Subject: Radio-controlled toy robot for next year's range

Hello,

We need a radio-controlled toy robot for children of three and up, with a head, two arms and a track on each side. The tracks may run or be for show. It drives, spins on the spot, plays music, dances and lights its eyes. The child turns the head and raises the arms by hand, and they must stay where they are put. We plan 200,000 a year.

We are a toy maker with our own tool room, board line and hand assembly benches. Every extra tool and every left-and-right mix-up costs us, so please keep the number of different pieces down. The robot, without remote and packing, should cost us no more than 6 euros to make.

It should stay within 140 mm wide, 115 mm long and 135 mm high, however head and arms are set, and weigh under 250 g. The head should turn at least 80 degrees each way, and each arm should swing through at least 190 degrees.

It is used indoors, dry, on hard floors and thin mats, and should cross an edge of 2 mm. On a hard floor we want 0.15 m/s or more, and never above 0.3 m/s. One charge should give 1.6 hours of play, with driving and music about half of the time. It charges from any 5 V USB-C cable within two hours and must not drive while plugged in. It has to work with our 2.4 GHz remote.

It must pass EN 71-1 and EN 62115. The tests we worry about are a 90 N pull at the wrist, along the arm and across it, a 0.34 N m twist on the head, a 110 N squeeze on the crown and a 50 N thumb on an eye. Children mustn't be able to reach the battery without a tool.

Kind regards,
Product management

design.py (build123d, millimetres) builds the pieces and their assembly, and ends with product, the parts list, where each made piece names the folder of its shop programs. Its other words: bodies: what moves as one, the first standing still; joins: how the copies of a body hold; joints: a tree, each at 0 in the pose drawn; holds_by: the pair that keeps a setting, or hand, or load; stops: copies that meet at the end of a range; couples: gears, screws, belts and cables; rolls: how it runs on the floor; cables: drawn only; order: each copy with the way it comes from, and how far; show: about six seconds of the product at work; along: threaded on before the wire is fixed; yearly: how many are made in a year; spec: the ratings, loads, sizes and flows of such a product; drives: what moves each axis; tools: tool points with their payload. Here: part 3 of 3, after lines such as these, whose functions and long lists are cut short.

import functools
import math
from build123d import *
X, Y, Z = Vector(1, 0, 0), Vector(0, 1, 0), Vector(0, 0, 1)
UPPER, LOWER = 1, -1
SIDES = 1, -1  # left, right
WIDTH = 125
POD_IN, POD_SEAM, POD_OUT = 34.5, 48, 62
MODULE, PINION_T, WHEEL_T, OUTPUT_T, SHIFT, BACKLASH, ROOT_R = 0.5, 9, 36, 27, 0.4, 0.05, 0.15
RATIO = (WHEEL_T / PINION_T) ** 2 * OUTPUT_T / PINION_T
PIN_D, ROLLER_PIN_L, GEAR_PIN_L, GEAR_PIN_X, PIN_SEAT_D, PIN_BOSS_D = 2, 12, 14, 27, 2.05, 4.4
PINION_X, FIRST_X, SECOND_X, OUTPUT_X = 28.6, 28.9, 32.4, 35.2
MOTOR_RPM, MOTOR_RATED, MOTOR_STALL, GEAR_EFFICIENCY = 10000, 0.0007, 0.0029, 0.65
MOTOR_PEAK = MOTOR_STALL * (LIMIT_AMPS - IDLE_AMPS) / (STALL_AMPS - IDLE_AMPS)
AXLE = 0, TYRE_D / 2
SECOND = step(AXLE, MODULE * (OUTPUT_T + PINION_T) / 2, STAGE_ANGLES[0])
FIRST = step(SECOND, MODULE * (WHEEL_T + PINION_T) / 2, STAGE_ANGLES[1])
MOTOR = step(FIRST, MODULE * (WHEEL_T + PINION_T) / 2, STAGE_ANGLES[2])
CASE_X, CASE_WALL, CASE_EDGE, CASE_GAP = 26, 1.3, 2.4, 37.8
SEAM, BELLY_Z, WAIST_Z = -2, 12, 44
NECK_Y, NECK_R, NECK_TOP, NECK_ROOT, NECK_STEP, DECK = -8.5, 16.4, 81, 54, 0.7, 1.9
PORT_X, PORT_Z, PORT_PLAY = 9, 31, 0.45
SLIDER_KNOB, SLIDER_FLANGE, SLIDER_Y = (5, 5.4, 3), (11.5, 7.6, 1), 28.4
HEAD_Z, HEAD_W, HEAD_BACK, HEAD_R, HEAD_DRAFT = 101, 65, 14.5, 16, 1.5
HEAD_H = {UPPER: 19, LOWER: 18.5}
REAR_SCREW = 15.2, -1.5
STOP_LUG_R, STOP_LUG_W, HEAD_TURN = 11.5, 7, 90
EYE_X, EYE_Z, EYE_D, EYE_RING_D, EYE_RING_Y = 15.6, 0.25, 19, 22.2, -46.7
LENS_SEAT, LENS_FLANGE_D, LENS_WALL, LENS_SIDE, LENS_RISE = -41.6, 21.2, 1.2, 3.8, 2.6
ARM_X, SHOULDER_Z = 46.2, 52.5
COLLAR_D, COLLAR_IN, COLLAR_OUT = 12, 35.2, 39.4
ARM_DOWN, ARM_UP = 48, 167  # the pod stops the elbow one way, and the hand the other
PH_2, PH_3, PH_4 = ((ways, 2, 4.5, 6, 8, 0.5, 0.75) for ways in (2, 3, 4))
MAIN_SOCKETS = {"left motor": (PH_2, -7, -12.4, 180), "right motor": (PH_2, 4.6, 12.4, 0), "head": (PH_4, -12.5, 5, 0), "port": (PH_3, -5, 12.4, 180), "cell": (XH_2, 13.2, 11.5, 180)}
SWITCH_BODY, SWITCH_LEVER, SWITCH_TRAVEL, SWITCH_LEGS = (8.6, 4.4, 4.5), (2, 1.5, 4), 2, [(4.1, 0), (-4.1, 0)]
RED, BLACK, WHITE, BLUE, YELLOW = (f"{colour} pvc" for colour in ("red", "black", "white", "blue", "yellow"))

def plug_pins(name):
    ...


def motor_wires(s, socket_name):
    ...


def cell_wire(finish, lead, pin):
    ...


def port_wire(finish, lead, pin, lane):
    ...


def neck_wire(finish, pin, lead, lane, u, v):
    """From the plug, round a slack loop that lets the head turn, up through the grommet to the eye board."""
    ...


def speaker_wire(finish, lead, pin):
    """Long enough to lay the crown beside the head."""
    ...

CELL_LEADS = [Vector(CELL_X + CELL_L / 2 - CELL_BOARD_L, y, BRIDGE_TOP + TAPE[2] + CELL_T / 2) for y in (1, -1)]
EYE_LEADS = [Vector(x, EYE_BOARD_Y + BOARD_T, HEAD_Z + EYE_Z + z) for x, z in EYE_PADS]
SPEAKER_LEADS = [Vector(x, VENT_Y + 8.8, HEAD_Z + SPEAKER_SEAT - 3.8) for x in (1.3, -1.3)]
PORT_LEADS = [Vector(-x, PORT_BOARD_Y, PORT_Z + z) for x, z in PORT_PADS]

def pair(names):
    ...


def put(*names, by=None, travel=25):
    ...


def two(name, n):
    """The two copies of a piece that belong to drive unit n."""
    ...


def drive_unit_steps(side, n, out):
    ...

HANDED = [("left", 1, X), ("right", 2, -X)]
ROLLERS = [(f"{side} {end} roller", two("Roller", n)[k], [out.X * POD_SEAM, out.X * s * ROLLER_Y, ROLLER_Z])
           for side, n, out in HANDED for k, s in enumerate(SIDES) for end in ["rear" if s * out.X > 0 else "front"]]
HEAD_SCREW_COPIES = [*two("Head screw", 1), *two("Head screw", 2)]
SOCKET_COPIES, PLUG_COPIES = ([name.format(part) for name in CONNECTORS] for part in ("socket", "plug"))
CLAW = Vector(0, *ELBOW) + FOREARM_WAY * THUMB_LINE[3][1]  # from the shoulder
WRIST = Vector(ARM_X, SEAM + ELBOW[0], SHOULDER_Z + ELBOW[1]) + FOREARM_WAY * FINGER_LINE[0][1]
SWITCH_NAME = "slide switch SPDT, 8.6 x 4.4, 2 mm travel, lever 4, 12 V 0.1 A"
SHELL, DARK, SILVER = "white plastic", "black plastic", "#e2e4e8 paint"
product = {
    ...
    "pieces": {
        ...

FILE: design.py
        "Speaker": {"bought": "film-cone toy speaker, 28 mm, 8 ohm, 0.5 W", "material": "zinc steel", "finish": "zinc steel", "grams": 5.5},
        "LED": {"bought": "LED lamp 5 mm, blue, 3 V 20 mA, leads cropped", "material": "epoxy", "finish": "#2030ff plastic", "grams": 0.3},
        "Switch": {"bought": SWITCH_NAME, "material": "zinc steel", "finish": "zinc steel", "grams": 0.37},
        "Switch lever": {"bought": SWITCH_NAME, "material": "pom", "finish": DARK, "grams": 0.04},
        "USB socket": {"bought": "USB-C charging socket, upright, 6 pins and 4 shell stakes, 5 V 3 A", "material": "stainless steel", "finish": "steel", "grams": 0.8},
        **{f"{ways}-way {part}": {"bought": f"JST PH {part} connector, {ways.lower()} pins, 2 A", "material": "PA6", "finish": "#f2efe2 plastic", "grams": 0.15} for ways in ("Two", "Three", "Four") for part in ("socket", "plug")},
        **{f"Supply {part}": {"bought": f"JST XH {part} connector, two pins, 3 A", "material": "PA6", "finish": "#f2efe2 plastic", "grams": 0.25} for part in ("socket", "plug")},
        **{name: {"bought": f"ISO2338 {PIN_D}x{length}"} for name, length in (("Roller pin", ROLLER_PIN_L), ("Gear pin", GEAR_PIN_L))},
        **{f"{name} screw": {"bought": "TAPPING 2.3x8"} for name in ("Case", "Pod", "Bridge", "Head", "Torso", "Board")},
        "Waist screw": {"bought": "TAPPING 2.3x12"},
    },
    "bodies": {
        "frame": ["Torso front-1"],
        "head": ["Head top-1", "Head bottom-1", "Visor-1", "Eye board-1", "Speaker-1", "Two-way socket-3", "Two-way plug-3", "Neck ring-1", "Grommet-1", *two("Board screw", 3), *pair(["Ear", "Eye lens", "Reflector cup", "LED"]), *HEAD_SCREW_COPIES],
        **{f"{side} arm": [f"{side.title()} arm inner-1", f"{side.title()} arm outer-1", f"Forearm-{n}", f"Shoulder ring-{n}"] for side, n, _ in HANDED},
        **{f"{side} wheel": [f"{name}-{n}" for name in ("Axle", "Wheel hub", "Tyre", "Output gear")] for side, n, _ in HANDED},
        **{f"{side} {stage} gear": [copy] for side, n, _ in HANDED for stage, copy in zip(("first", "second"), two("Compound gear", n))},
        **{f"{side} rotor": [f"Motor shaft-{n}", f"Pinion-{n}"] for side, n, _ in HANDED},
        **{name: [copy] for name, copy, _ in ROLLERS},
        "slider": ["Switch lever-1", "Switch slider-1"],
    },
    "joins": [
        *[[copy, f"Pod outer-{n}", "glue"] for n in (1, 2) for copy in (*two("Large wheel face", n), *two("Small wheel face", n), f"Middle wheel face-{n}", *two("Bogie", n))],
        *[[f"{a}-{n}", f"{b}-{n}", "press"] for n in (1, 2) for a, b in (("Pinion", "Motor shaft"), ("Output gear", "Axle"), ("Wheel hub", "Axle"))],
        *[[f"Tyre-{n}", f"Wheel hub-{n}", "snap"] for n in (1, 2)],  # stretched over the hub's ridge; the stretch carries the torque
        ["Grommet-1", "Head bottom-1", "snap"],
        *[[*cemented, "glue"] for side, n, _ in HANDED for inner, outer in [(f"{side.title()} arm inner-1", f"{side.title()} arm outer-1")]
          for cemented in ((inner, outer), (inner, f"Forearm-{n}"), (outer, f"Forearm-{n}"))],
        ["Speaker-1", "Head top-1", "glue"], ["Foam tape-1", "Bridge-1", "glue"], ["Cell-1", "Foam tape-1", "glue"],
        ["Switch slider-1", "Switch lever-1", "press"],  # only pushed on; the back wall keeps it there
        *[[copy, "Eye board-1", "solder"] for copy in (*pair(["LED"]), "Two-way socket-3")], ["USB socket-1", "Port board-1", "solder"], ["Switch-1", "Port board-1", "solder"],
        *[[copy, "Main board-1", "solder"] for copy in SOCKET_COPIES],
        *[[*mates, "press"] for mates in (*zip(PLUG_COPIES, SOCKET_COPIES), ("Two-way plug-3", "Two-way socket-3"))],  # held by their contacts and locking ribs
    ],
    "joints": [
        {"name": "head turn", "type": "hinge", "on": "frame", "moves": "head", "at": [0, NECK_Y, NECK_TOP], "axis": [0, 0, 1], "range": [-HEAD_TURN, HEAD_TURN], "holds_by": ["Neck ring-1", "Torso front-1"]},
        *[{"name": f"{side} shoulder", "type": "hinge", "on": "frame", "moves": f"{side} arm", "at": [out.X * COLLAR_OUT, SEAM, SHOULDER_Z], "axis": [-1, 0, 0], "range": [-ARM_DOWN, ARM_UP],
           "holds_by": [f"Shoulder ring-{n}", "Torso front-1"]} for side, n, out in HANDED],
        *[{"name": f"{side} {part}", "type": "hinge", "on": "frame", "moves": f"{side} {part}", "at": [out.X * x, out.X * y, z], "axis": [1, 0, 0]}
          for side, _, out in HANDED for part, x, (y, z) in (("wheel", POD_SEAM, AXLE), ("second gear", SECOND_X, SECOND), ("first gear", FIRST_X, FIRST), ("rotor", CASE_X, MOTOR))],
        *[{"name": name, "type": "hinge", "on": "frame", "moves": name, "at": at, "axis": [1, 0, 0]} for name, _, at in ROLLERS],
        {"name": "power switch", "type": "slide", "on": "frame", "moves": "slider", "at": [PORT_X, SLIDER_Y, PORT_Z], "axis": [-1, 0, 0], "range": [0, SWITCH_TRAVEL], "holds_by": ["Switch lever-1", "Switch-1"]},
    ],
    "stops": [
        *[{"joint": "head turn", "at": s * HEAD_TURN, "between": ["Head bottom-1", "Torso front-1"]} for s in SIDES],
        *[{"joint": f"{side} shoulder", "at": at, "between": [copy, f"Pod inner-{n}"]} for side, n, _ in HANDED for at, copy in ((-ARM_DOWN, f"{side.title()} arm inner-1"), (ARM_UP, f"Forearm-{n}"))],
        *[{"joint": "power switch", "at": at, "between": ["Switch lever-1", "Switch-1"]} for at in (0, SWITCH_TRAVEL)],
    ],
    "couples": [couple for side, n, _ in HANDED for first, second in [two("Compound gear", n)] for couple in (
        {"follows": f"{side} second gear", "drive": f"{side} wheel", "ratio": -OUTPUT_T / PINION_T, "between": [second, f"Output gear-{n}"]},
        {"follows": f"{side} first gear", "drive": f"{side} second gear", "ratio": -WHEEL_T / PINION_T, "between": [first, second]},
        {"follows": f"{side} rotor", "drive": f"{side} first gear", "ratio": -WHEEL_T / PINION_T, "between": [f"Pinion-{n}", first]})],
    "drives": [{"joint": f"{side} wheel", "by": [f"Motor-{n}", f"Motor shaft-{n}"], "rated": round(MOTOR_RATED * RATIO * GEAR_EFFICIENCY, 3),
                "peak": round(MOTOR_PEAK * RATIO * GEAR_EFFICIENCY, 3), "speed": round(MOTOR_RPM * 6 / RATIO)} for side, n, _ in HANDED],
    "tools": [{"on": f"Forearm-{n}", "at": list(Vector(out.X * ARM_X, SEAM, SHOULDER_Z) + CLAW), "payload_kg": 0.01} for _, n, out in HANDED],
    "rolls": {"along": [0, -1, 0], "wheels": [*[[f"{side} wheel", f"Tyre-{n}"] for side, n, _ in HANDED], *[[name, copy] for name, copy, _ in ROLLERS]]},
    # Rails: 5 V, 0.29 A from the USB socket to the charger on the port board; 3.7 V, 1.6 A at most, from the cell through a 2 A resettable fuse to the main board, where
    # the slide switch turns on a transistor that feeds all loads, so that switching off, or plugging in the charging cable, stops the drives; 3.0 V, 0.02 A from a regulator to the radio.
    # Each motor (0.13 A on a hard floor) hangs on its own pair of wires and one bridge of a DRV8847, which brakes it, and limits it to 0.6 A when it starts, reverses or is held still.
    # Four wires pass the neck: two from the sound chip for the speaker (0.3 A at the peaks), which plugs into the eye board, and two from a transistor for the eye lamps (0.015 A).
    # Three wires join port board and main board: charge, ground and switch.
    "cables": [
        *motor_wires(1, "left motor"), *motor_wires(-1, "right motor"),
        *map(cell_wire, (RED, BLACK), CELL_LEADS, plug_pins("cell")),
        *map(port_wire, (RED, BLACK, YELLOW), PORT_LEADS, plug_pins("port"), (1, 0, -1)),
        *map(neck_wire, (WHITE, YELLOW, BLUE, BLACK), plug_pins("head"), EYE_LEADS, (1.5, 0.5, -0.5, -1.5), (1, 1, -1, -1), (-1, 1, -1, 1)),
        *map(speaker_wire, (WHITE, YELLOW), SPEAKER_LEADS, plug_pins("speaker")),
    ],

    "order": [
        *[group for handed in HANDED for group in drive_unit_steps(*handed)],
        {"group": "main board", "steps": [put("Main board-1"), put(*SOCKET_COPIES, by=Z, travel=10)]},
        {"group": "chassis", "steps": [
            put("Bridge-1"), put("@left unit", by=-Z, travel=30), put("@right unit", by=-Z, travel=30), put(*two("Bridge screw", 1), *two("Bridge screw", 2), by=Z), put("Foam tape-1", by=Z), put("Cell-1", by=Z),
            put("@main board", by=Z), put(*two("Board screw", 1), by=Z, travel=12), put(*PLUG_COPIES[:2], by=Z, travel=12)]},
        {"group": "eye board", "steps": [put("Eye board-1"), put(*pair(["LED"]), by=-Y, travel=10), put("Two-way socket-3", by=Y, travel=10)]},
        {"group": "face", "steps": [put("Visor-1"), put(*pair(["Eye lens"]), by=Y), put(*pair(["Reflector cup"]), by=Y), put("@eye board", by=Y), put(*two("Board screw", 3), by=Y, travel=12)]},
        {"group": "crown", "steps": [put("Head top-1"), put("Speaker-1", by=-Z)]},
        # The neck lead comes soldered to the eye board. Its plug drops through the spigot, and the slit grommet follows on the wires.
        {"group": "head", "steps": [
            put("Head bottom-1"), put("Neck ring-1", by=-Z, travel=6), put("@face", by=Z), put("Grommet-1", by=Z, travel=45), put(*pair(["Ear"]), by=Z),
            {"put": ["Two-way plug-3"], "path": [[0, PH_2[3] - 1.3, 0], [0, 0, 20]]}, put("@crown", by=Z), put(*HEAD_SCREW_COPIES, by=-Z, travel=30)]},
        {"group": "port board", "steps": [put("Port board-1"), put("USB socket-1", by=Y, travel=10), put("Switch-1", "Switch lever-1", by=Y, travel=10), put("Switch slider-1", by=Y, travel=10)]},
        {"group": "back", "steps": [put("Torso rear-1"), put("@port board", by=-Y, travel=40), put(*two("Board screw", 2), by=-Y, travel=35)]},
        put("Torso front-1"), put("@chassis", by=Y, travel=50), put("@head", by=Y, travel=60), put("@left arm", by=Y, travel=45), put("@right arm", by=Y, travel=45),
        # The leads of head, back and cell are plugged in from above, behind the front shell's rim, while the back waits on its long lead.
        *[{"put": [copy], "path": [[0, 0, kind[3] - 1.3], [0, 45, 0]]} for copy, (kind, *_) in zip(PLUG_COPIES[2:], list(MAIN_SOCKETS.values())[2:])],
        put("@back", by=Y, travel=60),
        put(*two("Torso screw", 1), *two("Torso screw", 2), *pair(["Waist screw"]), by=Y, travel=50),
    ],
    "show": [
        {"light": True, "seconds": 0.4},
        {"move": {"roll": 120}, "seconds": 1.4},
        {"move": {"head turn": 50, "left shoulder": 60, "right shoulder": -25}, "seconds": 1},
        {"move": {"head turn": -50, "left shoulder": -25, "right shoulder": 60}, "seconds": 1.2},
        {"move": {"head turn": 0, "left shoulder": 0, "right shoulder": 0}, "seconds": 0.8},
        {"move": {"roll": 0}, "seconds": 1.4},
    ],
    # The watts are the mean in play: 0.035 A for radio and eyes, and 0.31 A more for driving and singing during half of the time. Without a rest the cell lasts 70 minutes.
    # The loads are those of the toy safety tests: a pull along the arm and across it, a twist, a squeeze, and a thumb on an eye.
    "spec": {"size": [WIDTH, None, 120], "grams": 224, "volts": 3.7, "watts": 0.7, "run_hours": 1.6, "loads": [
        *[{"on": "Forearm-1", "newtons": 90, "way": list(way), "at": list(WRIST)} for way in (CLAW.normalized(), X)],
        {"joint": "head turn", "newton_metres": 0.34},
        {"on": "Head top-1", "newtons": 110, "way": [0, 0, -1], "at": [0, REAR_SCREW[1], HEAD_Z + HEAD_H[UPPER] - 2]},
        {"on": "Eye lens-1", "newtons": 50, "way": [0, 1, 0], "at": [EYE_X, LENS_SEAT - LENS_SIDE - LENS_RISE, HEAD_Z + EYE_Z]}]},
}
